We build handling robots and sell them through dealers, who install and service them. Customers with plate-cutting lines want a floor-mounted six-axis robot, complete with its lifting tool, to move flat steel plates between tables.

1. It carries 210 kg at the tool flange, tool included. The centre of mass may lie 240 mm beyond the flange and 270 mm off its axis.
2. It reaches 2.7 m from its upright turning axis to the wrist centre, and works all round its base.
3. The three main axes turn at 100°/s or more and the wrist axes at 150°/s or more. It returns to a point within ±0.1 mm.
4. The tool holds a plate by its upper face only and keeps hold if power fails. Its supply line must never hang slack over the work.
5. It bolts to our floor frame: eight M24 at (±375, ±265) and (±265, ±375) mm, and two 20 mm pins at (335, -335) and (-335, 335). The tool face is ISO 9409-1-125 with six M10.
6. It runs from our present cabinet: 400 V, three drives of 19 A and three of 7 A continuous, a 24 V brake output for each, one serial data link with 24 V, and a fused 400 V outlet with three signal lines for the tool.
7. Halls reach 45 °C and have grinding dust and hose-down cleaning, so IP65.
8. The arm with its tool weighs 1,350 kg at most, for the dealers' trucks.
9. A dealer's fitter can change any motor on site with the arm left standing and assembled, and can set the axis zeros again without surveying equipment.
10. We plan 1,500 a year, at a works cost of €27,000 or less without the cabinet. We are a machining and assembly works. No tool for a single plastic piece may cost more than €15,000.

## Design

**What the load asks of six joints**

1. The load's centre lies 215 + 240 mm ahead of the wrist centre and 270 mm aside, so 529 mm away. Its 2,060 N gives these static torques:

| Axis | Needed, kN m | Drive, rated / peak |
|---|---|---|
| A1 | inertia only | 5.3 / 13.3 |
| A2 | about 12, arm included, with the wrist bent in the same way as for A3 | 6.3 / 15.8 |
| A3 | about 4.95, arm included, with the wrist bent so that the load points outward | 4.9 / 12.25 |
| A4, A5 | 1.09 each from the load | 1.4 / 3.7 and 3.5 |
| A6 | 0.56 | 0.8 / 2.0 |

The arm's own share on A2 and A3 is an estimate. About A1 the load alone has 210 × 3.155² = 2,090 kg m², and with the arm roughly 4,000. Peak torque then gives 3.3 rad/s², so full speed takes about 0.65 s.

**Carrying 12 kN m on a 19 A drive**

2. A2 needs nearly twice what a 19 A motor can hold, and the cabinet is fixed, so the arm is counterbalanced. Coil springs for the same force and stroke would store about 12.8 kJ. At 700 MPa that takes some 65 kg of spring steel. A pulling cylinder with two gas accumulators of 4.8 kg each does the job.

3. Bore 56 and rod 36 leave 1,445 mm². At 261 bar that is 37.7 kN on a 194 mm lever, or 7.3 kN m, and about 4.7 is left for the motor. Leaning fully back with the forearm out behind is tighter: about 10.6 kN m less 4.8 leaves 5.8. In a long hold the compressed gas cools and gives about 0.15 kN m less there, so the motor has to hold 5.95. With an 18-tooth pinion, at a ratio of 252.3, it would hold 5.9 and miss that by about 1 %. The pinion therefore has 17 teeth: at 270.2 and 90 % efficiency the motor holds 26 × 270.2 × 0.9 = 6,320 N m. Gas at 55 °C reaches 261 × 328/293 = 292 bar. At 300 bar the S355 barrel, 56 × 70, sees 137 MPa at its bore. A plug bursts at 330 bar.

**Gears with little play**

4. One arc minute of play at 2.7 m is 0.8 mm, which rules out ordinary planetary gearheads. Every axis gets a bought cycloidal reducer with its own main bearings, which also saves us the joints' main bearings. Two motor sizes serve all axes: 26 N m for A1 to A3 and 10 N m for the wrist. Fewer types help the cost and the dealers' stock. A2 has the fastest motor: 270.2 × 108/6 = 4,860 rpm, under its 5,000 limit. A3 has the same pinion.

**A slim wrist with its motors behind it**

5. Motors at the wrist would widen it and load A3, which has little to spare. The A4 and A5 motors therefore stand on the forearm's rear face, behind the A3 axis, and drive through 32 × 1.5 tubes. These run at about 4,650 rpm at full speed, and their whirling speed is estimated at 6,300. A third long shaft would crowd the same face, so the A6 motor sits inside the forearm on the wrist housing, with 3.5 mm between its flats and each tube. The price is access.

6. A5 and A6 are driven by concentric shafts through the hollow A4 reducer. Two 12 mm dowels at 55 mm radius can bear A5's peak alone: 3,500/(2 × 0.055) = 32 kN each, or 281 MPa in shear, of some 900 for hardened pins. On the iron they press with 32,000/(12 × 12) = 222 MPa, so it must be a grade like EN-GJS-500-7, which yields at 320.

**Iron near the floor, aluminium far out**

7. Base, column and link arm are ductile iron sand castings. Welded frames would need cutting, welding and stress relief on each of 1,500 robots, which works against the cost aim. A pattern is paid for once. At the link arm's waist about 6.6 kN m on some 0.55 × 10⁶ mm³ gives 12 MPa, so stiffness rather than strength rules there.

8. The forearm is A356. In iron with the same walls it would weigh 2.6 times as much, most of it ahead of A3. Wrist body and swing frame return to iron, because they must stay slim.

9. The foot is 830 mm across, which leaves 40 mm from the outer bolts' centres to the edge.

**More than a full turn, with a stop**

10. A fixed stop and a lug of any width allow less than 360°. Here the lug pushes a sliding block along a 25 mm rod between two posts, and the column turns about 186° each way. The cables rise through a 90 mm bore on the axis and twist over 570 mm of free length. A loop outside the column would have to wrap round it.

**Holding the plate and feeding the tool**

11. A plain electromagnet drops its load when power fails, and suction cups leak on dusty plate. An electro-permanent magnet needs only a pulse to grip or release. It is rated at 300 kg. Magnet, saddle and adapter weigh about 47 kg, which leaves 163 kg for plate.

12. The tool's hose runs round a disc on a sprung slider. With 380 mm of travel it pays out 760 mm. Two springs of 0.124 N/mm keep about 24 to 70 N on the hose, before friction. An ABS hood covers this. It is thermoformed, since a one-sided tool suits the €15,000 limit and an injection mould 700 mm long would not.

**One data link, and zeros without surveying**

13. Six resolver cables end at a converter board in the base's connector box, so one data pair brings all positions to the cabinet. Motor, data and supply sockets differ in size.

14. Each axis has a cartridge whose pin finds a notch on the neighbouring link. The fitter screws on a gauge and turns the axis slowly until the pin drops in.

**Making**

- Large castings: 1.5° of draft on pads and bosses, 4 mm of stock on machined faces, and openings that hold and clear the cores. Bearing and reducer seats are then milled and bored.
- Gears and splined pieces: mostly 16MnCr5, turned, with hobbed or broached teeth.
- Shafts and pins: turned, mostly 42CrMo4.
- Brackets, tray and lid: laser-cut sheet, bent where needed.
- Small blocks: sawn from bar and drilled.
- Bought: motors, reducers, bevel pairs, bearings, seals, accumulators, magnet and sockets.

**Assembly and service**

1. Fit cable tube and A1 reducer under the column, then lower it on to the base.
2. Add the link arm and then the forearm, each with its reducer, and plug in the main motors.
3. Build the wrist on a bench with the A6 motor, and bolt it to the forearm. Add swing frame, A5 and A6 gears, connecting shafts and rear motors.
4. Pin on the counterbalance without pressure. Fill, bleed and charge it with the link arm upright.
5. Add dress pack, magnet and harness, close the connector box, fill with oil and zero the axes.

For a motor change the arm is propped first, because the brake leaves with the motor. With A2's motor out, the counterbalance's 7.3 kN m can lift the unloaded arm (12 - 2.06 × 2.88 = 6.1 when stretched out without the magnet, and less when folded). Once the arm is propped, the oil is therefore let out through the lower test coupling until the gauge reads zero, and the hose stays on until the new motor is bolted in. With the forearm turned up first, that motor's rated 6.3 kN m then raises the arm upright without help (12 - 4.95 - 2.06 × 1.15 = 4.7), and the counterbalance is filled again as in step 4.

**Check against the brief**

1. Payload: the wrist's static torques are within their ratings. On estimated weights, A2 leaning back in a long hold needs 5.95 kN m of its 6.3. Such estimates can err by more than that 6 %, so it isn't shown until the arm's moment is worked out from the model. A3 stretched with the load turned outward is 1 % over its reducer's rating, but that rating is for wear in motion. At a ratio of 251.8 and 90 % efficiency its motor holds 26 × 251.8 × 0.9 = 5,890 N m against 4,950: met by estimate, with the reducer's life in the customers' cycles still to be worked out. Both axes are then to be tested.
2. Reach: met, 2.70 m (2,696 mm with A2 at its -5° limit). All-round work: met, ±185°. Stopping a full-speed overrun: missed. The stop suits slow or braked ones only. At full speed the load alone carries ½ × 210 × 6.77² = 4.8 kJ, and the stop is renewed after a hit. It needs absorbers for the full ½ × 4,000 × 2.15² = 9.2 kJ plus the motor's push, which may cost some swing beyond ±180°. Lug and posts must be made stronger too, since over those 6° (0.105 rad) the mean is 9.2/0.105 + 13.3 = 101 kN m.
3. Speed: met, 108°/s for the slowest main axis and 172°/s for the slowest wrist axis. Repeatability: to be tested.
4. Grip without power: met in principle. Its force on thin plate, on plate gripped well off its centre, and on plate held upright where only friction carries, is to be tested. Plate it cannot hold level with threefold reserve needs a larger magnet, which costs payload. Upright, at a friction of 0.2, its 300 kg shrink to 60, so heavier plate must stay level, as it can between tables. Hose tension: to be tested, since friction round the disc adds to it. Whether 760 mm takes up all slack over the full turns of A4 to A6 has to be worked out; if not, the slider needs a longer track.
5. Floor frame and tool face: met, with bolt and pin holes at the places asked for and six M10 on a 125 mm circle.
6. Cabinet: met for continuous current, with 19 A and 7 A motors, and for the brake, data and tool lines. Whether its drives give the 47 A that peak torque takes on A1 to A3, and up to 18 A on A4 to A6, has to be checked.
7. IP65: missed at the connector box's floor, where bundled cores leave gaps in plain grommets towards the open base: it needs sealed cable entries. The rest is to be tested, the lid first. The four screws along its long sides would leave 60 mm free at each end, so each end has a screw of its own. Heat: the counterbalance's gas reaches 292 bar of the 300 allowed, but warm oil swells and adds to that. The peak has to be worked out with it, and larger accumulators fitted if it is over. Whether the motors keep their full torque at 45 °C is to be tested, since A2 has only about 6 % to spare.
8. Mass: met by estimate, about 1,150 kg of the 1,350 allowed.
9. Motor change: missed for A6, where the wrist must come off. The forearm needs a covered side opening to draw it out between the tubes; the stiffness lost has to be worked out. The other five come out from outside. Zeroing: met, by cartridge and notch on all six.
10. Cost: not costed; quotes have to show whether €27,000, and €15,000 for the hood's tool, are kept. Iron castings, two motor sizes and bought reducers serve it. The plastic tool limit is served by the thermoformed hood.

The model that follows lacks the A1 stop's absorbers, with their stronger lug and posts, the forearm's side opening and the connector box's sealed entries. All three hold up its release, and so does a larger magnet if the tests call for one.

design.py (build123d, millimetres) builds the pieces and their assembly, and ends with product, the parts list, where each made piece names the folder of its shop programs. Its other words: bodies: what moves as one, the first standing still; joins: how the copies of a body hold; joints: a tree, each at 0 in the pose drawn; stops: copies that meet at the end of a range; loops: pins that close a linkage; couples: gears, screws, belts and cables; followers: pushed along until they touch; springs: their two ends; order: each copy with the way it comes from, and how far; show: about six seconds of the product at work; stands: false if it is held, hung or bolted down; mounted: what a wall, door or bench holds; pushed: stays until it is moved on; yearly: how many are made in a year; spec: the ratings, loads, sizes and flows of such a product; drives: what moves each axis; tools: tool points with their payload; harnesses: wires and cables with their ends, holds and runs, cut to length; tolerances: datums, sizes and fits that matter, by piece. Part 1 of 5:

FILE: design.py
"""Six-axis industrial robot for 210 kg and 2.7 m of reach, with dress pack and electro-permanent magnet."""

import math
from contextlib import contextmanager
from types import SimpleNamespace as Sizes

from build123d import *


# ---------------------------------------------------------------- axes
# Each link has its own frame: X forward or along the link, Y to the robot's left, Z up.
A2_OUT, A2_HIGH = 350, 675
LINK_LENGTH = 1150
ARM_LENGTH, ARM_DROP = 1200, 41
FLANGE_OUT = 215
PAYLOAD = 210  # kg, with the magnet
POSE = {"A1": 90, "A2": -42, "A3": 67, "A4": 0, "A5": 65, "A6": 15}  # A2 is -90 upright, A3 is 0 stretched
RANGE = {"A1": (-185, 185), "A2": (-140, -5), "A3": (-120, 155), "A4": (-350, 350), "A5": (-125, 125), "A6": (-350, 350)}
SPEED = {"A1": 123, "A2": 108, "A3": 112, "A4": 179, "A5": 172, "A6": 219}

# ---------------------------------------------------------------- shop practice
DRAFT = 1.5
STOCK = 4  # on cast faces that are machined
LEAD = 0.5  # lead-in of turned edges; milled seats have twice as much
PLAY = 0.03  # off a pilot's diameter
GRIP = 0.02  # on the diameter of a pressed pin or large inner ring; sleeves have four times as much
# The ring of a ball bearing that turns against its load is pressed, and the other slides in.
K5, G5 = 0.011, 0.01  # on and off the diameter of a ground shaft: a pressed and a sliding inner ring
N6, H7 = 0.016, 0.01  # off and on the diameter of a bore: a pressed and a sliding outer ring, or a spigot's seat
END_FLOAT = 0.2  # of a shaft between two ball bearings
SQUEEZE = 1.4  # on the diameter of a hydraulic seal
PITCH = {3: 0.5, 4: 0.7, 5: 0.8, 6: 1, 8: 1.25, 10: 1.5, 12: 1.75, 16: 2}
CLEARANCE = {3: 3.4, 4: 4.5, 5: 5.5, 6: 6.6, 8: 9, 10: 11, 12: 13.5, 16: 17.5}
HEAD = {3: (5.5, 2.5), 4: (7, 3), 5: (8.5, 4), 6: (10, 5), 8: (13, 6), 10: (16, 8), 12: (18, 10), 16: (24, 14)}  # ISO 4762: head, key
CARBIDE_TIP, HSS_TIP = 0.18, 0.3  # length of a drill's point, in diameters
CENTRE = ((0, 0),)


def hub_bore(d):
    """A keyed hub is lightly pressed on, and the key carries the torque."""
    return d - GRIP - G5 * (d == 12)


def polar(r, angle, centre=(0, 0)):
    return (centre[0] + r * math.cos(math.radians(angle)), centre[1] + r * math.sin(math.radians(angle)))


def beside(r, angle, aside, centre=(0, 0)):
    """A point that lies aside from a radius, anticlockwise."""
    return polar(aside, angle + 90, polar(r, angle, centre))


def circle_of(r, count, first=0, centre=(0, 0)):
    return [polar(r, first + k * 360 / count, centre) for k in range(count)]


def corners(w, h, centre=(0, 0)):
    return [(centre[0] + i * w / 2, centre[1] + j * h / 2) for i, j in ((-1, -1), (1, -1), (1, 1), (-1, 1))]


# ---------------------------------------------------------------- motors: flange face on z = 0, shaft down
MAIN_MOTOR = Sizes(square=180, across=230, length=250, flange=18, seams=(40, 150, 198, 228), pilot=(130, 10), holes=circle_of(100, 4, 45), screw=12,
                   shaft=(35, 22), spline=(1.5, 15, 28), stator=(164, 104), sockets=(122, -32), plug="M40", torque=(26, 65))
WRIST_MOTOR = Sizes(square=126, across=166, length=238, flange=12, seams=(30, 122, 180, 212), pilot=(95, 8), holes=circle_of(72.5, 4, 45), screw=8,
                    shaft=(25, 10), spline=(1, 14, 22), stator=(112, 70), sockets=(150, 22), plug="M23", torque=(10, 26))
SPLINE_ANGLE = 25  # the hob's pressure angle
CHIP_ROOM = 4  # a groove at the floor of a blind spline, where the tool runs out and its chips break
SOCKET_D, SOCKET_HIGH = {"M23": 26, "M40": 40}, 22


# ---------------------------------------------------------------- cycloidal reducers: carrier face on z = 0, gearing below
def reducer_sizes(**sizes):
    s = Sizes(**sizes)
    s.disc_z = [-s.front - 1 - k * (s.disc + 1) for k in range(2)]
    s.rear_z = s.disc_z[1] - s.disc - 1
    s.length, s.thread = s.rear - s.rear_z, 24 if s.gears else 18
    if s.gears:
        module, sun, wheel = s.gears
        s.crank_r, s.gear_z, s.ratio = module * (sun + wheel) / 2, -s.length - 3, 1 + s.pins * wheel / sun
    return s


GEAR_FACE, RING_FRONT, NEEDLES, CRANK_BEARING, GAP = 14, -6, 4, 11, 0.1
CRANKS, POSTS = (0, 120, 240), [22.5 + 45 * k for k in range(8)]
RV1 = reducer_sizes(flange=242, flange_z=(-42, -122), body=200, carrier=170, front=36, disc=16, rear=24, pins=64, pin_r=180, pin=10, throw=1.7, bore=114, gears=(2, 78, 54),
                    journal=30, posts=(125, 56, (40, 80, 160, 200, 280, 320)), ring_holes=circle_of(224, 18, 10), ring_screw=16, holes=circle_of(140, 18, 10), screw=16, rated=5900)
RV2 = reducer_sizes(flange=197, flange_z=(-64, -94), body=166, carrier=140, front=38, disc=17, rear=24, pins=52, pin_r=150, pin=10, throw=1.7, bore=44, gears=(1.5, 17, 88),
                    journal=35, posts=(92, 70, (60, 180, 300)), ring_holes=circle_of(182, 20, 9), ring_screw=16, holes=circle_of(118, 16, 11.25), screw=16, rated=7000)
RV3 = reducer_sizes(flange=164, flange_z=(-25, -55), body=141, carrier=118, front=38, disc=17, rear=24, pins=52, pin_r=127, pin=8, throw=1.5, bore=36, gears=(1.5, 17, 82),
                    journal=30, posts=(80, 56, (60, 180, 300)), ring_holes=circle_of(153, 20, 9), ring_screw=12, holes=circle_of(100, 12, 15), screw=16, rated=4900)
RV4 = reducer_sizes(flange=120, flange_z=(-14, -51), body=99, carrier=86, front=20, disc=9, rear=14, pins=40, pin_r=89, pin=7, throw=1.3, bore=56, gears=None,
                    journal=50, posts=(60, 20, POSTS), ring_holes=circle_of(108, 20, 9), ring_screw=10, holes=circle_of(76, 12, 15), screw=10, rated=1600)
RV5 = reducer_sizes(flange=104, flange_z=(-37, -55), body=84, carrier=70, front=20, disc=9, rear=14, pins=30, pin_r=75, pin=7, throw=1.4, bore=36, gears=None,
                    journal=30, posts=(55, 18, POSTS), ring_holes=circle_of(94, 12, 15), ring_screw=8, holes=circle_of(55, 8, 22.5), screw=10, rated=1400)
RV6 = reducer_sizes(flange=104, flange_z=(-14, -34), body=80, carrier=66, front=20, disc=9, rear=14, pins=60, pin_r=70, pin=4, throw=0.7, bore=0, gears=None,
                    journal=25, posts=(47, 20, POSTS), ring_holes=circle_of(92, 12, 15), ring_screw=8, holes=circle_of(52, 12, 15), screw=10, rated=800)
SCALLOP_Z = -77  # floor of the A1 ring's screw pockets
CARRIER_RIM = 4  # the rim round a main carrier's seat is faced to this height, clear of the turning ring

# ---------------------------------------------------------------- zeroing: at these angles the pin of a gauge cartridge finds a notch on the other link
MASTERING = {"A1": 20, "A2": -120, "A3": 10}  # A4 to A6: 0
GAUGE_REACH, LONG_REACH, GAUGE_THREAD, NOTCH = 15, 37, 10, 5  # from a cartridge's seat to the notched face
POST, POST_FOOT = 12, (8, 12)
GAUGE_BAR, GAUGE_SLOT, GAUGE_SCREWS, GAUGE_AHEAD, GAUGE_HEEL = (25, 12), 3, [(-7, 0), (7, 0)], 26, 6  # flat bar in a slot of a reducer's ring
A1_GAUGE_R, A1_GAUGE_ANGLE, A2_GAUGE_R, A2_GAUGE_ANGLE, A3_GAUGE_R = 258, 200, 213, 225, 176
A1_GAUGE, A2_GAUGE, A3_GAUGE, A5_GAUGE = polar(A1_GAUGE_R, A1_GAUGE_ANGLE), polar(A2_GAUGE_R, A2_GAUGE_ANGLE), (LINK_LENGTH + A3_GAUGE_R, 0), (-135, 0)
A2_NOTCH, A3_NOTCH = polar(A2_GAUGE_R, A2_GAUGE_ANGLE - MASTERING["A2"]), polar(A3_GAUGE_R, MASTERING["A3"])
A4_NOTCH, A4_POST_SEAT, A5_NOTCH, A6_NOTCH = 6, 97, 48, -1.5  # A4 and A6: ahead of the carrier's face; the others: to the left
NOTCH_BLOCK = 25

# ---------------------------------------------------------------- standard parts: bore, outside, width
BEARINGS = {"6801": (12, 21, 5), "6003": (17, 35, 10), "6203": (17, 40, 12), "6006": (30, 55, 13), "6206": (30, 62, 16), "6011": (55, 90, 18), "61820": (100, 125, 13),
            "NNF5007": (35, 62, 36), "NNF5010": (50, 80, 40)}
NEEDLE_BEARING, THRUST_WASHER, THRUST_CAGE, WASHER = (12, 16, 10), (12.1, 26, 1), (12.1, 26, 2), (5.3, 10, 1)
CIRCLIPS = {40: (42.5, 1.75)}  # DIN 472 by bore: groove, thickness
KEYS = {12: (4, 2.5, 1.8), 15: (5, 3, 2.3), 20: (6, 3.5, 2.8), 25: (6, 3.5, 2.8), 30: (6, 3.5, 2.8), 46: (6, 3.5, 2.8)}  # DIN 6885 by shaft: width and height, depth in shaft and in hub

# ---------------------------------------------------------------- base
FOOT, FOOT_HIGH, BASE_HIGH = 830, 30, 228
ANCHORS = [p for w, h in ((750, 530), (530, 750)) for p in corners(w, h)]  # M24 floor bolts
FLOOR_PINS = [(335, 335), (-335, -335)]
BASE_ROWS = [(20, -360, 360, -296, 296, 2.5, 0), (97, -297, 297, -262, 262, 2.5, 0), (153, -262, 262, -238, 238, 2.3, 0), (190, -226, 226, -214, 214, 2.1, 0), (204, -190, 190, -190, 190, 2, 0)]
BASE_ROOM = [(-2, -346, 346, -280, 280, 2.5, 0), (20, -338, 338, -277, 277, 2.5, 0), (97, -276, 276, -244, 244, 2.5, 0), (153, -241, 241, -219, 219, 2.3, 0), (192, -186, 186, -182, 182, 2, 0)]
BASE_CEILING = 196
BASE_WINDOW = (112, 80, 133)  # wide, high, height of its middle
TOWER_BACK, TOWER_POST, TOWER_FRONT, TOWER_WIDE, TOWER_DECK, TOWER_HIGH = -372, -294, -256, 280, 234, 311
TOWER_SCREWS, TOWER_GAP, TOWER_COVER, COVER_FRONT = [(-318, -125), (-318, 125)], 220, 8, -214
STOP_ROD, STOP_AT, STOP_X, STOP_THICK, STOP_BUSH = 25, (-321, 259.5), (-352, -262), 50, (28, 20)  # trailing stop
STOP_TRAVEL = (TOWER_GAP - STOP_THICK) / 2
LUG_REACH, LUG_THICK, LUG_NOSE, LUG_CAP, LUG_SCREWS = 305, 20, 40, 10, [polar(224, a) for a in (-20, 0, 20)]
A1_DRAIN = (82, -45)  # radius and angle: under the reducer, reached through a window
BOX_FACE, BOX_Z, BOX_WIDE, BOX_HIGH, BOX_DEEP, BOX_WALL, BOX_FLANGE = -300, 124, 290, 172, 136, 5, 8
BOX_SCREWS, BOX_WINDOW = corners(BOX_WIDE - 42, BOX_HIGH - 42), (BOX_WIDE - 64, BOX_HIGH - 56)
GROMMETS = {"Large": ((-20, -24), 40, 24), "Medium": ((40, -20), 25, 16), "Small": ((12, 22), 16, 8)}  # in the box's floor: place, hole, bore
LID, GASKET, LID_SCREWS = 4, 1.5, [*corners(170, BOX_HIGH - 20), (9 - BOX_WIDE / 2, 0), (BOX_WIDE / 2 - 9, 0)]
X30, X30_CUT, X30_SCREWS = (-108, 0), (36, 108), corners(32, 130, (-108, 0))  # heavy-duty socket, size 24 B
X31, X41, EARTH = (-52, 38), (-52, -8), (-52, -50)  # data and tool sockets, earth stud
DATA_SOCKET, POWER_SOCKET = (16, 12, 18), (20, 17, 26)  # stud, coupling thread, height; no 400 V plug fits the data socket
BOARD, BOARD_AT, BOARD_HOLES, STANDOFF = (110, 96, 1.6), (56, 0), corners(100, 86), 10
BAR_Y, BAR_SCREWS, BASE_UNDER = -170, [(-318, 0), (318, 0)], 12
TUBE_D, TUBE_BORE, TUBE_TOP, TUBE_SEAL = 100, 90, 400, (100, 120, 12)

# ---------------------------------------------------------------- column
COLUMN_FOOT, A1_SEAT, A1_CHAMBER = 350, 408, 29
A1_PINION, A1_WHEEL, A1_MODULE, A1_MOTOR_ANGLE = 20, 100, 2.5, 150
A1_MOTOR = polar(A1_MODULE * (A1_PINION + A1_WHEEL) / 2, A1_MOTOR_ANGLE)
A1_WHEEL_Z = (356, 376)
A1_PLUG = (-74, -37)
RING_SEAT, GEAR_FLOOR, A2_FACE, A2_SEAT, A3_SEAT = -110, -44, -66, -10, 108  # y of the faces on column and forearm
A2_HOUSING = 410
PIVOT, PIVOT_FACE, PIVOT_SEAT = (-445, 604), -200, (50, 70)
# up the column: z, x from and to, y from and to, fullness left and right, y of the parting
SHELL_ROWS = [(362, -228, 236, -228, 228, 2, 0), (385, -240, 284, -238, 243, 2.05, 0), (410, -244, 340, -196, 245, (2.25, 2.2), 0), (440, -244, 398, -140, 241, (2.5, 2.6), 0),
              (475, -230, 450, -109, 236, (2.7, 3.2), 0), (530, -172, 506, -104, 230, (2.8, 3.5), 0), (603, -85, 549, -104, 223, (2.8, 3.5), 0), (675, 0, 562, -104, 217, (2.8, 3.5), 0),
              (750, 84, 549, -104, 211, (2.8, 3.5), 0), (810, 160, 514, -104, 203, (2.8, 3.5), 0), (850, 222, 470, -102, 192, (2.8, 3.5), 0), (874, 274, 424, -96, 170, (2.7, 3.2), 0),
              (887, 328, 372, -70, 110, (2.5, 2.8), 0)]
SHELL_ROOM = [(414, -180, 316, -158, 226, (2.2, 2.2), 0), (440, -190, 368, -112, 225, (2.4, 2.6), 0), (475, -190, 430, -78, 222, (2.7, 3.2), 0),
              (530, -154, 490, -72, 217, (2.8, 3.5), 0), (603, -66, 535, -72, 210, (2.8, 3.5), 0),
              (675, 19, 549, -72, 204, (2.8, 3.5), 0), (750, 103, 535, -72, 198, (2.8, 3.5), 0), (810, 180, 497, -72, 189, (2.8, 3.5), 0), (848, 242, 450, -70, 176, (2.8, 3.5), 0),
              (871, 312, 388, -60, 130, (2.6, 3), 0)]
# along the tail: x, z from and to, left and right of the middle, fullness, parting
TAIL_ROWS = [(-517, 592, 616, -14, 100, 4, 0), (-508, 568, 640, -22, 105, 4.5, 0), (-485, 542, 667, -28, 107, 5, 0), (-445, 511, 680, -32, 107, 5, 0), (-380, 468, 676, -36, 107, 5, 0),
             (-320, 432, 671, -40, 107, 5, 0), (-236, 388, 671, -44, 107, 5, 0), (-160, 380, 678, -44, 107, 5, 0), (-87, 380, 695, -40, 107, 5, 0), (-3, 384, 719, -34, 107, 5, 0),
             (50, 390, 745, -30, 107, 5, 0), (119, 400, 804, -26, 107, 5, 0), (200, 420, 822, -22, 107, 5, 0), (250, 440, 826, -20, 107, 5, 0)]
TUB = [(70, 0, 60), (42, -68, 30), (-160, -68, 40), (-270, 0, 50), (-256, 76, 60), (-182, 206, 34), (-128, 206, 34), (28, 116, 70)]  # x, y, corner radius
TUB_ROWS = [(366, -200, 60, -40, 150, 2.4, 0), (398, -262, 80, -60, 212, 3.2, 0), (440, -284, 86, -70, 230, 3.6, 0), (540, -290, 86, -70, 224, 3.6, 0)]
MOTOR_WINDOW = [(497, 660), (455, 772), (345, 836), (256, 800), (206, 685), (212, 575), (300, 512), (420, 540)]
TAIL_HOLE, LUG_POCKETS = (-400, 615), [(34, (580, 686)), (46, (152, 845))]
TAIL_PAD = [(-432, 500, 6), (-430, 456, 16), (-389, 466, 20), (-364, 447, 14), (-356, 416, 14), (-316, 432, 14), (-313, 502, 38), (-366, 520, 36), (-400, 486, 10)]  # three lobes under the right side
A2_BUFFER_R, A2_BUFFERS, BUFFER_SCREWS = 250, (-6.5, 151.5), [(-13, 0), (13, 0)]
BUFFER, BUFFER_FLOOR, ABUTMENT = (52, 30, 40), 10, 32  # a cast abutment stands this high behind each buffer and takes the blow
HOSE_FACE, HOSE_FOOT = -113, [(-28, 660), (28, 660)]
HOSE_BRIDGE, TUB_CLAMP_Z, SIDE_CLAMP_Z = 752, 715, 620  # a bracket over the right wall holds the harness high above A1
HOLDER_FACE, HOLDER_SCREWS = 44, [(-385, 520), (-320, 480)]

# ---------------------------------------------------------------- link arm: along it, front and rear edge, inner and outer side, fullness, parting
FOOT_SEAT, FOOT_CAP, A3_FACE, LINK_FLOOR, LINK_PARTING = A2_FACE + RV2.flange_z[1], -208, -165, -200, 196
A2_PLUGS = [(-120, 40), (-20, -130)]
LINK_ROWS = [(s, lo, hi, 170, out, (4, 4.5), LINK_PARTING) for s, lo, hi, out in (
    (0, -206, 206, 300), (110, -202, 200, 326), (180, -192, 184, 336), (320, -172, 158, 342), (460, -151, 139, 340), (600, -136, 130, 334), (740, -128, 128, 326),
    (880, -131, 131, 316), (1020, -147, 147, 304), (1100, -161, 161, 298), (1150, -164, 164, 297))]
LINK_ROOM = [(s, lo, hi, near, out, (4, 4), near + 14) for s, lo, hi, near, out in (
    (-10, -120, 90, 211, 284), (110, -160, 156, 211, 312), (190, -172, 166, 206, 324), (260, -168, 154, 185, 328), (320, -160, 146, 182, 330), (460, -139, 127, 182, 328),
    (600, -124, 118, 182, 322), (740, -116, 116, 182, 314), (880, -119, 119, 182, 304), (950, -118, 118, 192, 298), (1000, -84, 84, 207, 290), (1070, -60, 60, 208, 286))]
SCOOP = [(-130, 230), (-72, 186), (-36, 150), (2, 114), (32, 56), (54, -19), (50, -98), (20, -164), (-23, -199), (-90, -240)]
FOOT_MOUTH, HEAD_MOUTH = [(0, 60), (46, 60, 4), (72, -20, 160), (60, -112, 4), (0, -112)], (76, 72, 70)  # reliefs where the hose enters and leaves; at the head: radius, offset, depth
LEVER, EAR, EAR_OUT, EAR_FACE = 200, 58, -292, -284  # rod eye behind A2
EYE_PIN, KEEPER_SCREWS = (35, 104), circle_of(29, 4, 45)
CLEVIS, CLEVIS_CORED, CLEVIS_BOSS = 48, 52, 46  # between the machined bosses, between the cheeks, across a boss
HEAD_RECESS, CORE_HOLE = 246, (715, 20)
GAUGE_FACE = -204
BRACKET_SCREWS = [(63, -25), (63, 25)]  # from the axis

# ---------------------------------------------------------------- forearm: x, z from and to, left and right of the middle, fullness
ARM_REAR, ARM_END, WRIST_D, ARM_BORE, ARM_WALL = -199, 762, 240, 194, 14
SHAFT_OFF = 82.5  # connecting shafts above and below A4
ARM_ROWS = [(ARM_REAR - STOCK, -210, 146, -88, 92, 5, 0), (-100, -206, 157, -94, 100, 4.5, 0), (0, -199, 166, -96, 103, 4.2, 0), (110, -190, 153, -97, 104, 3.8, 0), (230, -178, 120, -101, 105, 3.2, 0),
            (340, -169, 98, -106, 108, 2.7, 0), (440, -162, 85, -111, 112, 2.35, 0), (560, -159, 78, -117, 117, 2.1, 0), (680, -162, 80, -121, 121, 2, 0), (ARM_END + STOCK, -162, 80, -121, 121, 2, 0)]
ARM_ROOM = [(-175, -194, 132, -74, 78, 4.6, 0), *[(x, lo + ARM_WALL, hi - ARM_WALL, a + ARM_WALL, b - ARM_WALL, n, 0) for x, lo, hi, a, b, n, _ in ARM_ROWS[1:-1]],
            (725, -135, 53, -94, 94, 2, 0), (ARM_END + 10, -134, 52, -93, 93, 2, 0)]
ARM_MOUTH, ARM_MOUTH_LONG = 184, 30  # the round end of the core, which leaves stock for the wrist's seat
A3_HOUSING, A3_WALL, A3_SEAL, A3_SEAL_DEEP = 344, -21, (32, 47, 7), 20
A3_WEB = (30, 120)  # joins the A3 housing to the rear wall where no sand would stand between them
A3_DRAIN = (-55, -ARM_DROP)  # y and z on the rear face: the lowest point when the forearm stands up
ARM_PADS = [(-171, 178), (208, 165)]  # x and height of the two pads for added loads
PAD_SCREWS = 45
A3_BUFFER_R, A3_BUFFERS = 216, (-14, 33)
ARM_WINDOW = (330, -41)

# ---------------------------------------------------------------- wrist: x from the wrist centre
HOUSING_REAR, HOUSING_FLOOR, PLATE_REAR, PLATE_FRONT, A4_FACE, A6_MOTOR_FACE = ARM_END - ARM_LENGTH, -400, -353, -313, -262, -474
SPIGOT, CHAMBER = 5, 142
HOUSING_SCREWS, HOUSING_PINS = [(-85, 0), (85, 0)], [(-80, 34), (80, 34)]
PIN_POSITION = 0.025  # the zone of each of these dowel holes, in the housing and in the plate
INPUT_MODULE, INPUT_PINION, INPUT_WHEEL, INPUT_FACE, INPUT_SEAL, INPUT_END = 1.5, 22, 88, 16, (17, 30, 7), -481
A4_GEAR_X, A4_HUB_X, A4_HUB, A5_GEAR_X = -373, -345, 46, -395
SHAFTS = [(0, SHAFT_OFF), (0, -SHAFT_OFF)]
# The connecting shafts are straightened and balanced after welding; they whirl at 6300 rpm and run at 4650 at most.
BUSH, SHAFT_TUBE, WAVE_SPRING = (24, 64, 10), (32, 1.5), (17, 24, 2)  # bush: outside, length up to the tube, spigot
HOB_RUNOUT = 10  # behind a pinion's spline; the wave spring holds the bush against the shoulder beyond it
BUSH_SPLINE = WRIST_MOTOR.spline[2] + HOB_RUNOUT
SHAFT_START = ARM_REAR + WRIST_MOTOR.shaft[1] + WAVE_SPRING[2] + BUSH[1]
SHAFT_LENGTH = ARM_LENGTH + INPUT_END + BUSH_SPLINE - BUSH[1] - SHAFT_START
HOLLOW_X, CENTRE_X, COUPLING = (-416, -39), (-440, -17), 47.5
NEEDLE_SPAN = 40  # between the two needle bearings that keep the centre shaft's overhung pinion in mesh
NECK_FACE, BARREL, BODY_RIGHT, A5_FACE = -222, 112, -72, 50
NECK_ROWS = [(-230, -63, 63, -63, 63, 2, 0), (-200, -60, 58, -60, 60, 2.1, 0), (-150, -58, 51, -53, 53, 2.5, 0), (-100, -60, 48, -49, 49, 2.8, 0), (-10, -62, 46, -49, 49, 3, 0)]
NECK_BORE, SLEEVE_SEAT = 74, (82, 40)
A5_BUFFER = (-172, 52.5)
SWING_LEFT, SWING_RIGHT, SWING_FACE, A6_FACE = (53, 105), (-75, -120), 156, 190
SWING_D, CASE_FLOOR, CROSS_X, BRIDGE = 238, -100, 96, [(166, -130), (63, 0, 12), (166, 130)]
SPUR_MODULE, SPUR_TEETH, SPUR_FACE = 2, (52, 44), 14
CROSS_Y = (14, 45, 93, 116)  # to the right: the cross shafts' inner end, their bearings' far faces, their outer end
OVAL, OVAL_THICK = (86, 66), 10  # rear and front radius
OVAL_SCREWS = [(x, side * z) for x, z in ((-64, 38), (4, 72), (76, 60), (141, 31)) for side in (-1, 1)]
ROUND_SCREWS, ROUND_RIM, ROUND_HIGH = circle_of(112, 8, 22.5), 8, 26
TRUNNION, TRUNNION_SCREWS = (62, 92, 12), circle_of(38, 6, 30)  # pilot and seal track, flange, its thickness
TRUNNION_SEAL = (TRUNNION[0], BEARINGS["6011"][1], 10)
SUPPORT_Y = BODY_RIGHT + TRUNNION_SEAL[2] + 1  # outer face of the A5 support bearing, behind the seal
A5_DOWEL, A5_DOWELS = (12, 24), circle_of(55, 2)  # they alone bear the peak torque
A6_PLUG = (133, 0)  # in the left cheek, which A4 turns up for filling and down for draining
# bevel sets: module, teeth of the driver and of the follower, face, their bores, the ends of their hubs
BEVELS = {"A5": Sizes(module=2.5, teeth=(24, 32), face=12, bores=(30, 25), hubs=(58, 47)),
          "A6 first": Sizes(module=2, teeth=(18, 22), face=7, bores=(12, 15), hubs=(35, 45)),
          "A6 second": Sizes(module=2, teeth=(16, 32), face=9, bores=(12, 20), hubs=(45, 36))}

# ---------------------------------------------------------------- counterbalance: x from its rear pivot
BALANCE_Y, EYE_WIDE, REAR_EYE, ROD_EYE = -232, 44, 140, 84
BORE, BARREL_D, ROD_D, ROD_THREAD = 56, 70, 36, (24, 2, 28)
BARREL_X, HEAD_X, HEAD_SIZE = (72, 327), (304, 360), (84, 276)
ACCUMULATOR_Z, ACCUMULATOR_D, ACCUMULATOR_LONG, GALLERY_X = 102, 128, 190, 336
GLAND, GLAND_SCREWS = (18, 14, 44), circle_of(35, 6)  # pilot, flange and nose
PISTON_BACK, PISTON_LONG, ROD_SHOULDER = 522, 29, 76  # from the rod eye
RELIEF, RUNNING_GAP = 4, 0.4  # piston and rod run on their guide bands, with this much room on the diameter
# grooves: floor, start, width; ISO 5597 for the rod seal, ISO 6195 A for the wiper, ISO 7425-1 for the piston seal
GLAND_GROOVES = {"Rod band": (39, -15, 6.3), "Rod seal": (46, 2, 8), "Wiper": (44, 36, 5)}
PISTON_GROOVES = {"Piston seal": (45, 11, 4.2), "Piston band": (53, 18.5, 6.3)}
SIDE_PORT, BREATHER_AT = (22, 72), (71, -43)
BONDED_SEALS = {12: (12.7, 14.6, 18, 1.5), 22: (22.7, 25.3, 30, 2)}  # by thread: lip, inside and outside of the steel ring, thickness
# Oil is pumped in at the lower test coupling, and the air let out at the upper, to 175 bar with the link arm upright and 1.3 l of gas left.
# At A2 -5 the rod has come out 224, and 261 bar (292 when hot) give 38 kN and 7.3 kN m.
MOST_BAR = 300
KEEPER = (76, 6)

# ---------------------------------------------------------------- cable fittings, dress pack and magnet
CLAMP_HIGH, CLAMP_FOOT, CLAMP_SPAN, CLAMP_WIDE, CLAMP_LONG = 36, 11, 70, 84, 30
CLAMP_BORES = {"Medium": 41, "Small": 33, "Thin": 17}
CLAMP_SCREWS = [(0, -CLAMP_SPAN / 2), (0, CLAMP_SPAN / 2)]
BRACKET, BEND, BRACKET_HIGH = 5, 1.5, 145  # thickness of the steel brackets; inside radius in thicknesses; clamps on A2 and A3 above their floor
HOLDER = [(-300, 500, 12), (-300, 420, 20), (-340, 350, 20), (-440, 350, 20), (-500, 432, 30), (-640, 432, 24), (-570, 545, 24), (-400, 545, 20)]
CONTROLLER, CONTROLLER_AT, CONTROLLER_TILT, CONTROLLER_SCREWS = (150, 100, 90), (-420, 440), 28, corners(170, 60)
TRAY_Z, TRAY_X, TRAY_Y = 205, (-195, 560), (-112, 288)
HOOD_HIGH, HOOD_RIM, HOOD_THICK, HOOD_REAR = 135, 22, 3.2, -140
HOOD_SCREWS = [(x, y) for x in (60, 250, 440) for y in (TRAY_Y[0] + 9, TRAY_Y[1] - 9)]
TRAY_CLAMPS = [(350, -200, 90), (325, -20, 90), (40, 130, 180)]  # under the tray: x, y, way of the conduit
HOSE_Y, HOSE_CLAMP_X, HOSE_GUIDE = (-38, 214), 520, (50, 26)  # guide: length, bore
DEFLECTOR, DEFLECTOR_AT, DEFLECTOR_SCREWS, HOSE_GROOVE = (270, 24), (30, sum(HOSE_Y) / 2), [(-90, 0), (10, 0)], 18
ROD_BLOCK, ROD_BLOCKS, TRACK_WIDE, BLOCK_HOLES = (20, 30), (-95, 540), 66, [(0, -6), (0, 6)]  # section of the bar, x of the blocks
SLIDER, SLIDER_GUIDED, SLIDER_TRAVEL, SLIDER_STOP = (140, 30), 50, 380, (12, 20)
GUIDE_ROD, GUIDE_HIGH, GUIDE_SPAN = 16, 17, 38
SLIDER_REAR = ROD_BLOCKS[0] + ROD_BLOCK[0] / 2
SLIDER_STOP_AT = (SLIDER_REAR + SLIDER[0] + SLIDER_TRAVEL + SLIDER_STOP[0] / 2, DEFLECTOR_AT[1])
RETURN_SPRING = Sizes(wire=1.6, outer=20, coils=84, free=755, fitted=ROD_BLOCKS[1] - ROD_BLOCK[0] / 2 - SLIDER_REAR - SLIDER_GUIDED)
PANEL_X, PANEL_Y, PANEL_LOW, PANEL_SCREWS, PANEL_Z = (410, 590), 210, 20, [(430, 180), (485, 180)], 110
FLANGE_D, FLANGE_HOLES, FLANGE_PIN, FLANGE_PILOT, FLANGE_RIM = 196, circle_of(62.5, 6, 30), [(62.5, 0)], 80, 160  # ISO 9409-1-125-6-M10
ADAPTER_HIGH, ADAPTER_SCREWS, ADAPTER_PINS = 44, circle_of(44, 8, 22.5), circle_of(60, 2, 60)
SADDLE_PIN_HOLE = 10.1  # takes up what the drill jig scatters
MAGNET, SADDLE, SADDLE_LONG, MAGNET_DROP = (340, 140, 110), 8, 320, 50
MAGNET_SCREWS = corners(260, 50)
WORKPIECE = (1100, 260, 6)

ORANGE, BLACK, GREY, WHITE = "#f47a1f paint", "#17171a paint", "#8b8d92 paint", "#f2f2ee paint"


# ================================================================ work planes
def top(z, x=0, y=0):
    return Plane((x, y, z), (1, 0, 0), (0, 0, 1))


def under(z, x=0, y=0):
    return Plane((x, y, z), (1, 0, 0), (0, 0, -1))


def left(y, x=0, z=0):
    return Plane((x, y, z), (1, 0, 0), (0, 1, 0))


def right(y, x=0, z=0):
    return Plane((x, y, z), (1, 0, 0), (0, -1, 0))


def front(x, y=0, z=0):
    return Plane((x, y, z), (0, 1, 0), (1, 0, 0))


def back(x, y=0, z=0):
    return Plane((x, y, z), (0, 1, 0), (-1, 0, 0))


def flipped(points):
    """The same points as seen from the other side."""
    return [(u, -v) for u, v in points]


# ================================================================ plain bodies
def rod(at, d, z0, z1, centre=(0, 0)):
    return Solid.make_cylinder(d / 2, abs(z1 - z0), Plane(at.from_local_coords((*centre, min(z0, z1))), at.x_dir, at.z_dir))


def spun(at, profile, centre=(0, 0)):
    """A profile of (radius, height) revolved about the plane's normal."""
    face = Face(Wire.make_polygon([(r, 0, z) for r, z in profile]))
    return at.location * Pos(*centre) * Solid.revolve(face, 360, Axis.Z)


def boss(at, d, high, centre=(0, 0)):
    """A cast boss, d across at its top."""
    return spun(at, [(0, 0), (d / 2 + high * math.tan(math.radians(DRAFT)), 0), (d / 2, high), (0, high)], centre)


def outline(points):
    """A face from corners (x, y) or (x, y, radius)."""
    with BuildSketch() as shape:
        turn = sum(a[0] * b[1] - a[1] * b[0] for a, b in zip(points, [*points[1:], points[0]]))
        Polygon(*[p[:2] for p in points][:: 1 if turn > 0 else -1], align=None)
        for x, y, *radius in points:
            if radius:
                fillet(shape.vertices().sort_by_distance((x, y, 0))[0], radius[0])
    return shape.face()


def rounded(w, h, radius, centre=(0, 0)):
    return outline([(*p, radius) for p in corners(w, h, centre)])


def prism(at, face, z0, z1):
    return Solid.extrude(at.offset(z0) * face, at.z_dir * (z1 - z0))


def pad(at, face, high, draft=DRAFT):
    """A cast pad that narrows away from the plane."""
    return at.location * Solid.extrude_taper(face, (0, 0, high), draft)


# ================================================================ sculpted bodies
def section(x, y0, y1, z0, z1, n, mid, draft=DRAFT):
    """The outline across X: y0 to y1 wide at height mid, z0 to z1 high. n is 2 for an ellipse and 5 for nearly square, (above, below) if they differ."""
    y, edges = (y0 + y1) / 2, []
    above, below = n if isinstance(n, tuple) else (n, n)
    for side, z, power, way in ((y1, z1, above, 1), (y0, z1, above, -1), (y0, z0, below, 1), (y1, z0, below, -1)):
        k = (8 * 2 ** (-1 / power) - 4) / 3
        lean = math.copysign(k * (z - mid) * math.tan(math.radians(draft)), y - side)
        edges.append(Edge.make_bezier(*[(x, side, mid), (x, side + lean, mid + k * (z - mid)), (x, y + k * (side + lean - y), z), (x, y, z)][::way]))
    return Wire(edges)


def even(rows, count):
    """Rows at even steps, on curves that pass through the given ones and never overshoot them."""
    flat = [(*r[:5], *(r[5] if isinstance(r[5], tuple) else (r[5], r[5])), r[6]) for r in rows]
    steps = [math.hypot(b[0] - a[0], max(abs(v - u) for u, v in zip(a[1:5], b[1:5]))) for a, b in zip(flat, flat[1:])]
    rates = [[(v - u) / h for u, v in zip(a, b)] for a, b, h in zip(flat, flat[1:], steps)]
    slopes = [rates[0], *([2 * p * q / (p + q) if p * q > 0 else 0 for p, q in zip(a, b)] for a, b in zip(rates, rates[1:])), rates[-1]]
    for i in range(count):
        s, k = i * sum(steps) / (count - 1), 0
        while k < len(steps) - 1 and s > steps[k]:
            s, k = s - steps[k], k + 1
        t, h = s / steps[k], steps[k]
        r = [(1 + 2 * t) * (1 - t) ** 2 * a + t * (1 - t) ** 2 * h * p + t * t * (3 - 2 * t) * b + t * t * (t - 1) * h * q for a, b, p, q in zip(flat[k], flat[k + 1], slopes[k], slopes[k + 1])]
        yield (*r[:5], (r[5], r[6]), r[7])


def body(at, rows, count=22, draft=DRAFT):
    """A smooth solid lofted along the plane's X."""
    return at.location * Solid.make_loft([section(*row, draft) for row in even(rows, count)])


def round_end(at, row, way):
    """A row's section swung half round, which closes a loft about a joint's axis."""
    quarters = section(*row).edges().filter_by(lambda e: e.center().Y > (row[1] + row[2]) / 2)
    axis = [(row[0], (row[1] + row[2]) / 2, z) for z in row[3:5]]
    return at.location * Solid.revolve(Face(Wire([*quarters, Edge.make_line(*axis)])), 180, Axis(axis[0], (0, 0, -way)))


UPWARD = Plane((0, 0, 0), (0, 0, 1), (0, 1, 0))

# ================================================================ machined features
FEATURES = []  # the features of the pieces built so far, with their sizes


def noted(kind, **sizes):
    FEATURES.append(Sizes(kind=kind, **sizes))


def cut(*tools):
    add(list(tools), mode=Mode.SUBTRACT)


def cast(outer, *cores):
    add(outer)
    for core in cores:
        cut(core)
    noted("cast", outer=outer, cores=cores)


def faced(at, d, points=CENTRE, hole=0, high=STOCK + 1):
    """A round flat on the plane; the casting stands up to high above it and is open within hole."""
    cut(*[rod(at, d, 0, high, p) for p in points])
    noted("face", at=at, d=d, points=points, hole=hole, high=high)


def milled(at, face, high=STOCK + 1):
    """A flat or pocket of that outline, with its floor on the plane."""
    cut(prism(at, face, 0, high))
    noted("pocket", at=at, face=face, high=high)


def bored(at, d, depth, points=CENTRE, hole=0, lead=2 * LEAD, floor=False):
    """A round seat with a lead-in, opened out from a hole that is there already; floor: that hole is blind, with stock on its floor."""
    mouth = [(d / 2, -lead), (d / 2 + lead, 0)] if lead else [(d / 2, 0)]
    cut(*[spun(at, [(0, -depth), (d / 2, -depth), *mouth, (0, 0)], p) for p in points])
    noted("bore", at=at, d=d, depth=depth, points=points, hole=hole, lead=lead, floor=floor)


def drilled(at, d, depth, points=CENTRE, ream=False, tip=CARBIDE_TIP):
    cut(*[spun(at, [(0, -depth - tip * d), (d / 2, -depth), (d / 2, 0), (0, 0)], p) for p in points])
    noted("ream" if ream else "drill", at=at, d=d, depth=depth, points=points)


def tapped(at, d, depth, points=CENTRE, pitch=None, drill=None, tip=CARBIDE_TIP):
    """A thread, and the tap drill's hole three pitches deeper or as deep as drill."""
    pitch = pitch or PITCH[d]
    core, drill = round(d - pitch, 2), drill or depth + 3 * pitch
    cut(*[spun(at, [(0, -drill - tip * core), (core / 2, -drill), (core / 2, -depth), (d / 2, -depth), (d / 2, 0), (0, 0)], p) for p in points])
    noted("tap", at=at, d=d, depth=depth, points=points, pitch=pitch, core=core, drill=drill)


def sunk(at, d, depth, points=CENTRE):
    """A counterbore or spot face."""
    cut(*[rod(at, d, -depth, 0, p) for p in points])
    noted("sink", at=at, d=d, depth=depth, points=points)


def oil_port(at, points, drill):
    """M18 x 1.5 for a plug DIN 908."""
    sunk(at.offset(STOCK + 1), 26, STOCK + 1, points)
    tapped(at, 18, 15, points, pitch=1.5, drill=drill)


def notched(at, points=CENTRE, tip=HSS_TIP):
    """The cone that a gauge's pin drops into."""
    drilled(at, NOTCH, 0.2, points, tip=tip)


def undercut(at, d, hole, z0, z1):
    """A ring from hole to d, cut from the side behind an edge: a groove in a bore, or the back of a flange if hole is the larger."""
    cut(spun(at, [(hole / 2, z0), (d / 2, z0), (d / 2, z1), (hole / 2, z1)]))
    noted("undercut", at=at, d=d, hole=hole, z0=z0, z1=z1, points=CENTRE)


def ridge(at, pull):
    """Gives a casting's end face draft to both sides of the parting."""
    for way in (-1, 1):
        split(bisect_by=Plane(at.origin, z_dir=at.z_dir + Vector(pull) * way * math.tan(math.radians(1.1))), keep=Keep.BOTTOM)


# ================================================================ turned pieces, about Z
def stepped(z, steps):
    points = []
    for d, end in steps:
        points += [(d / 2, z), (d / 2, end)]
        z = end
    return points


def turned(outside, inside=(), start=0, mode=Mode.ADD):
    """Cylinders (diameter, up to z) in a row, outside and inside, with a lead-in on every outer corner."""
    out, bore = stepped(start, outside), stepped(start, inside or [(0, outside[-1][1])])
    ring, chains = out + bore[::-1], ([], [])
    for k, p in enumerate(ring):
        a, b = ring[k - 1], ring[(k + 1) % len(ring)]
        convex = p[0] and (p[0] - a[0]) * (b[1] - p[1]) > (p[1] - a[1]) * (b[0] - p[0])
        size = min(LEAD, 0.4 * math.dist(a, p), 0.4 * math.dist(b, p))
        chains[k >= len(out)].extend([tuple(u + (v - u) * size / math.dist(p, q) for u, v in zip(p, q)) for q in (a, b)] if convex else [p])
    revolve(Plane.XZ * outline(chains[0] + chains[1]), Axis.Z, mode=mode)
    noted("turned", outside=chains[0], inside=chains[1][::-1])


def grooved(d, z0, z1, mouth):
    """A groove or neck from the diameter mouth to d."""
    cut(spun(Plane.XY, [(mouth / 2, z0), (d / 2, z0), (d / 2, z1), (mouth / 2, z1)]))
    noted("groove", d=d, z0=z0, z1=z1, mouth=mouth, inside=d > mouth)


def threaded(d, pitch, z0, z1, inside=False):
    noted("thread", d=d, pitch=pitch, z0=z0, z1=z1, inside=inside)


def key_plane(d, z):
    return Plane((d / 2 - KEYS[d][1], 0, z), (0, 0, 1), (1, 0, 0))


def keyseat(d, z, length):
    """A seat for a parallel key on +X of a shaft."""
    wide, deep, _ = KEYS[d]
    cut(prism(key_plane(d, z), hull(wide / 2, wide / 2, length - wide, (wide - length) / 2), 0, deep + 1))
    noted("keyseat", at=key_plane(d, z), d=wide, length=length, high=deep, points=CENTRE)


def keyway(d, z0, z1):
    wide, _, deep = KEYS[d]
    cut(prism(Plane.XY, outline(corners(d / 2 + deep, wide, (d / 4 + deep / 2, 0))), z0, z1))
    noted("broach", z0=z0, z1=z1, section={"type": "keyway", "w": wide, "to": d / 2 + deep})


# ================================================================ teeth
def flank(module, teeth, root, tip, angle=20, backlash=0.08):
    """Radius and half the tooth's angle at the root, middle and tip of an involute flank."""
    pitch, pressure = module * teeth / 2, math.radians(angle)
    base, found = pitch * math.cos(pressure), []
    for r in (max(root, base), (max(root, base) + tip) / 2, tip):
        roll = math.acos(base / r)
        found.append((r, math.degrees((math.pi / 2 - backlash) / teeth + math.tan(pressure) - pressure - math.tan(roll) + roll)))
    return found


def gear_outline(module, teeth, angle=20, over=0):
    """One tooth stands on +X."""
    root, tip = module * (teeth / 2 - 1.25), module * (teeth / 2 + 1) + over
    side, edges = flank(module, teeth, root, tip, angle), []
    for k in range(teeth):
        a = 360 * k / teeth
        up, down = ([polar(r, a + way * half) for r, half in side] for way in (-1, 1))
        feet = [polar(root, a + turn) for turn in (-side[0][1], side[0][1], 360 / teeth - side[0][1])]
        edges += [Edge.make_three_point_arc(*up), Edge.make_line(up[2], down[2]), Edge.make_three_point_arc(*down[::-1]), Edge.make_line(feet[1], feet[2])]
        if side[0][0] > root:
            edges += [Edge.make_line(feet[0], up[0]), Edge.make_line(down[0], feet[1])]
    return Face(Wire(edges))


def hobbed(module, teeth, z0, z1, angle=20):
    cut(prism(Plane.XY, Face(Wire.make_circle(module * (teeth / 2 + 1.5)), [gear_outline(module, teeth, angle, 0.1).outer_wire()]), z0, z1))
    noted("hob", module=module, teeth=teeth, z0=z0, z1=z1, angle=angle)


def splined(module, teeth, z0, z1):
    """An inner involute spline."""
    side = flank(module, teeth, module * (teeth / 2 - 0.55), module * (teeth / 2 + 1.1), SPLINE_ANGLE, -0.02)
    points = [polar(r, 360 * k / teeth + way * half) for k in range(teeth) for way in (-1, 1) for r, half in side[::-way]]
    cut(prism(Plane.XY, outline(points), z0, z1))
    noted("broach", z0=z0, z1=z1, section={"type": "polygon", "outline": points})


def blind_spline(module, teeth, floor):
    grooved(module * (teeth + 3), floor - CHIP_ROOM, floor, module * (teeth - 1))
    splined(module, teeth, 0, floor - CHIP_ROOM / 2)


# ================================================================ sheet metal
def hull(r0, r1, distance, x=0):
    """Two circles along X and the tangents between them."""
    a = math.degrees(math.acos((r0 - r1) / distance))
    p, q = [polar(r0, k, (x, 0)) for k in (a, 180, -a)], [polar(r1, k, (x + distance, 0)) for k in (-a, 0, a)]
    return Face(Wire([Edge.make_three_point_arc(*p), Edge.make_line(p[2], q[0]), Edge.make_three_point_arc(*q), Edge.make_line(q[2], p[0])]))


def circle(d, centre=(0, 0)):
    return Face(Wire.make_circle(d / 2, Plane((*centre, 0))))


def pierced(face, *holes):
    """Holes are faces, or (diameter, points)."""
    faces = [f for h in holes for f in ([h] if isinstance(h, Face) else [circle(h[0], p) for p in h[1]])]
    return Face(face.outer_wire(), [f.outer_wire() for f in faces])


def plate(t, face, *flanges):
    """A sheet on z = 0. A flange (x, way, y0, y1, face) is bent up square at the edge x, on the side way; its face is drawn with x upward from the sheet's underside."""
    extrude(face, t, (0, 0, 1))
    r = (BEND + 1) * t
    for x, way, y0, y1, flange in flanges:
        add(Solid.revolve(front(x) * outline([(y0, 0), (y1, 0), (y1, t), (y0, t)]), 90, Axis((x, 0, r), (0, -way, 0))))
        add(prism(Plane((x + way * r, 0, 0), (0, 0, 1), (-1, 0, 0)), flange, 0, way * t))
    noted("plate", t=t, face=face, flanges=flanges)


# ================================================================ seats that two pieces share, each in the frame of the piece that has it
A1_PINION_LONG, MAIN_PINION_LONG = 33, 152
HOLLOW_KEYS, CENTRE_KEYS = [(30, 27, 16), (30, 366.5, 16)], [(12, 12, 14), (12, 416, 10)]  # shaft, middle, length
CROSS_KEYS = {name: [(seat, 36, 14), (15, 107, 14)] for name, seat in (("First cross shaft", BEVELS["A6 first"].bores[1]), ("Cross shaft", BEVELS["A6 second"].bores[0]))}
ECCENTRIC_KEYS = {"A4": (A4_HUB, (A4_GEAR_X + A4_HUB_X) / 2 - A4_FACE, 16), "A5": (BEVELS["A5"].bores[1], 14, 20), "A6": (20, -68, 16)}
ROD_LONG = PISTON_BACK - PISTON_LONG - ROD_SHOULDER
PLATE_PORT = right(2 - WRIST_D / 2, 0, 23)
HEAD_PORTS = [left(HEAD_SIZE[1] / 2, 0, GALLERY_X - HEAD_X[0]), right(-HEAD_SIZE[1] / 2, 0, GALLERY_X - HEAD_X[0])]
GAUGE_PORT, FILL_PORT = (back(-SIDE_PORT[0], side * SIDE_PORT[1], GALLERY_X - HEAD_X[0]) for side in (1, -1))
BLEED_PORT = top(HEAD_X[1] - HEAD_X[0], 0, ACCUMULATOR_Z)
# conduit clamps: X along the conduit
BAR_SEAT = Plane((0, 0, BRACKET), (0, 1, 0), (0, 0, 1))
COLUMN_SEATS = [Plane((-CLAMP_HIGH, 0, HOSE_BRIDGE - TUB_CLAMP_Z), (0, 0, -1), (1, 0, 0)), Plane((HOSE_FACE - BRACKET, 0, HOSE_BRIDGE - SIDE_CLAMP_Z), (0, 0, 1), (-1, 0, 0))]
AXIS_SEAT = Plane((CLAMP_HIGH, 0, BRACKET_HIGH), (0, 0, 1), (-1, 0, 0))
TRAY_SEATS = [*[Plane((x, y, 0), (*polar(1, way), 0), (0, 0, -1)) for x, y, way in TRAY_CLAMPS], top(BRACKET, HOSE_CLAMP_X, HOSE_Y[1])]
GUIDE_SEAT, BLOCK_SCREWS = top(BRACKET, TRAY_X[1] - HOSE_GUIDE[0] / 2, HOSE_Y[0]), [(x, DEFLECTOR_AT[1] + y) for x in ROD_BLOCKS for _, y in BLOCK_HOLES]
PANEL_SEAT, PANEL_SOCKET = (Plane((PANEL_Y, x, TRAY_Z - PANEL_Z), (0, 1, 0), (-1, 0, 0)) for x in (PANEL_X[0] + 16, PANEL_X[1] - 22))
A2_BRACKET, TOOL_SEAT = Plane((0, FOOT_CAP - 4, 0), (-1, 0, 0), (0, -1, 0)), back(-MAGNET[1] / 2 - SADDLE, 95, 62)
CONTROLLER_SEAT = Plane((*CONTROLLER_AT, 0), (*polar(1, -CONTROLLER_TILT), 0), (0, 0, -1))


# ================================================================ the four large castings
def motor_seat(at, motor, depth, hole, thread=20):
    bored(at, motor.pilot[0] + H7, depth, hole=hole)
    tapped(at, motor.screw, thread, motor.holes, drill=thread + 4)


def carrier_rim(at, s):
    faced(at.offset(CARRIER_RIM), 2 * s.body + 12, hole=2 * s.carrier, high=3)


def buffer_seat(at, r, angle, back, drill=None):
    """back: 1 if the abutment stands anticlockwise from the buffer, else -1."""
    long, wide, _ = BUFFER
    for across, high in ((23, ABUTMENT + 1), (wide + 12, STOCK + 1)):
        milled(at, Rot(0, 0, angle) * rounded(long + 24, across, 11, (r, back * (wide - across) / 2)), high)
    tapped(at, 12, 18, [polar(r + k, angle) for k, _ in BUFFER_SCREWS], drill=drill)


def post_seat(at, place):
    sunk(at.offset(STOCK + 1), POST + 4, STOCK + 1, [place])
    drilled(at, POST_FOOT[0], POST_FOOT[1] + 2, [place], ream=True)

def make_base_frame():
    half, (wide, high, middle), tower = FOOT / 2, BASE_WINDOW, ((TOWER_FRONT + TOWER_BACK) / 2, 0)
    quarter = [(378, 120, 150), (half, 225, 30), (half, 305, 30), (305, half, 30), (225, half, 30), (165, 298, 40)]
    plate = [(sx * x, sy * y, r) for sx, sy, way in ((1, 1, 1), (-1, 1, -1), (-1, -1, 1), (1, -1, -1)) for x, y, r in quarter[::way]]
    diagonals = [Rot(0, 0, a) for a in (45, 135, 225, 315)]
    leg = body(UPWARD, [(22, 150, 392, -92, 92, 5, 0), (110, 130, 312, -86, 86, 5, 0), (196, 110, 228, -78, 78, 4.5, 0)], 5, 0)
    with BuildPart() as outer:
        add(pad(top(BASE_UNDER), outline(plate), FOOT_HIGH - BASE_UNDER))
        add([pad(under(BASE_UNDER), outline([(sx * x, sy * y, 30) for x, y in ((413, 226), (413, 304), (304, 413), (226, 413), (200, 300), (300, 200))]), BASE_UNDER + STOCK) for sx, sy in corners(2, 2)])
        add(body(UPWARD, BASE_ROWS, 12, 0))
        add([turn * leg for turn in diagonals])
        add(boss(top(185), 394, BASE_HIGH + STOCK + 1 - 185))
        add(pad(top(BASE_UNDER), rounded(TOWER_FRONT - TOWER_BACK + 20, TOWER_WIDE + 20, 24, tower), TOWER_DECK + STOCK - BASE_UNDER))
        add([pad(top(TOWER_DECK), rounded(90, 38, 16, (TOWER_BACK + 43, y - math.copysign(1, y))), TOWER_HIGH + STOCK - TOWER_DECK) for _, y in TOWER_SCREWS])
        add(pad(top(BASE_UNDER), rounded(BOX_WIDE + 14, 150, 14, (0, BOX_FACE + 67)), BOX_Z + BOX_HIGH / 2 + 2 - BASE_UNDER))
    with BuildPart() as core:
        add(body(UPWARD, BASE_ROOM, 12, 0))
        add([turn * prism(front(0, 0, middle), rounded(wide, high, 16), 170, 350) for turn in diagonals])
        add(prism(right(0, 0, BOX_Z), rounded(*BOX_WINDOW, 20), 100, 20 - BOX_FACE))
        add(prism(top(0), rounded(TOWER_FRONT - TOWER_BACK - 20, TOWER_WIDE - 20, 14, tower), 0, BASE_CEILING))
        add(prism(top(0), rounded(100, TOWER_WIDE - 24, 14, (TOWER_FRONT, 0)), 0, middle))
    with BuildPart() as base:
        cast(outer.solid(), core.solid())
        for x, y in corners(614, 614):
            milled(under(0), rounded(236, 236, 32, (x, y)))
        faced(under(BASE_CEILING), 316)
        sunk(under(0), 26, FOOT_HIGH + 2, ANCHORS)
        drilled(under(0), 20, FOOT_HIGH + 4, FLOOR_PINS, ream=True)
        tapped(under(BASE_UNDER, 0, BAR_Y), 6, 13, BAR_SCREWS)
        oil_port(under(BASE_CEILING), [polar(*A1_DRAIN)], 19)
        bored(top(BASE_HIGH + STOCK + 2), 2 * RV1.carrier + H7, STOCK + 2, lead=0)
        carrier_rim(top(BASE_HIGH), RV1)
        bored(top(BASE_HIGH), TUBE_D - 4 * GRIP, BASE_HIGH - BASE_CEILING + 1)
        drilled(top(BASE_HIGH), CLEARANCE[RV1.screw], BASE_HIGH - BASE_CEILING + 1, RV1.holes)
        drilled(top(BASE_HIGH), 14, 15, flipped([polar(*A1_DRAIN)]))
        # the trailing stop slides on a rod between two posts
        milled(top(TOWER_HIGH), rounded(110, TOWER_WIDE + 30, 11, (-332, 0)))
        tapped(top(TOWER_HIGH), 10, 20, TOWER_SCREWS)
        milled(top(TOWER_DECK), rounded(76, TOWER_WIDE + 40, 11, (TOWER_POST + 38, 0)), TOWER_HIGH - TOWER_DECK + 1)
        milled(top(TOWER_DECK), rounded(120, TOWER_GAP, 11, (-340, 0)), TOWER_HIGH - TOWER_DECK + 1)
        drilled(left(TOWER_WIDE / 2 + 4, *STOP_AT), STOP_ROD - 2 * GRIP, TOWER_WIDE + 8, ream=True)
        milled(right(BOX_FACE, 0, BOX_Z), rounded(BOX_WIDE + 66, BOX_HIGH + 10, 26), 9)
        tapped(right(BOX_FACE, 0, BOX_Z), 6, 14, BOX_SCREWS)
    return base.part
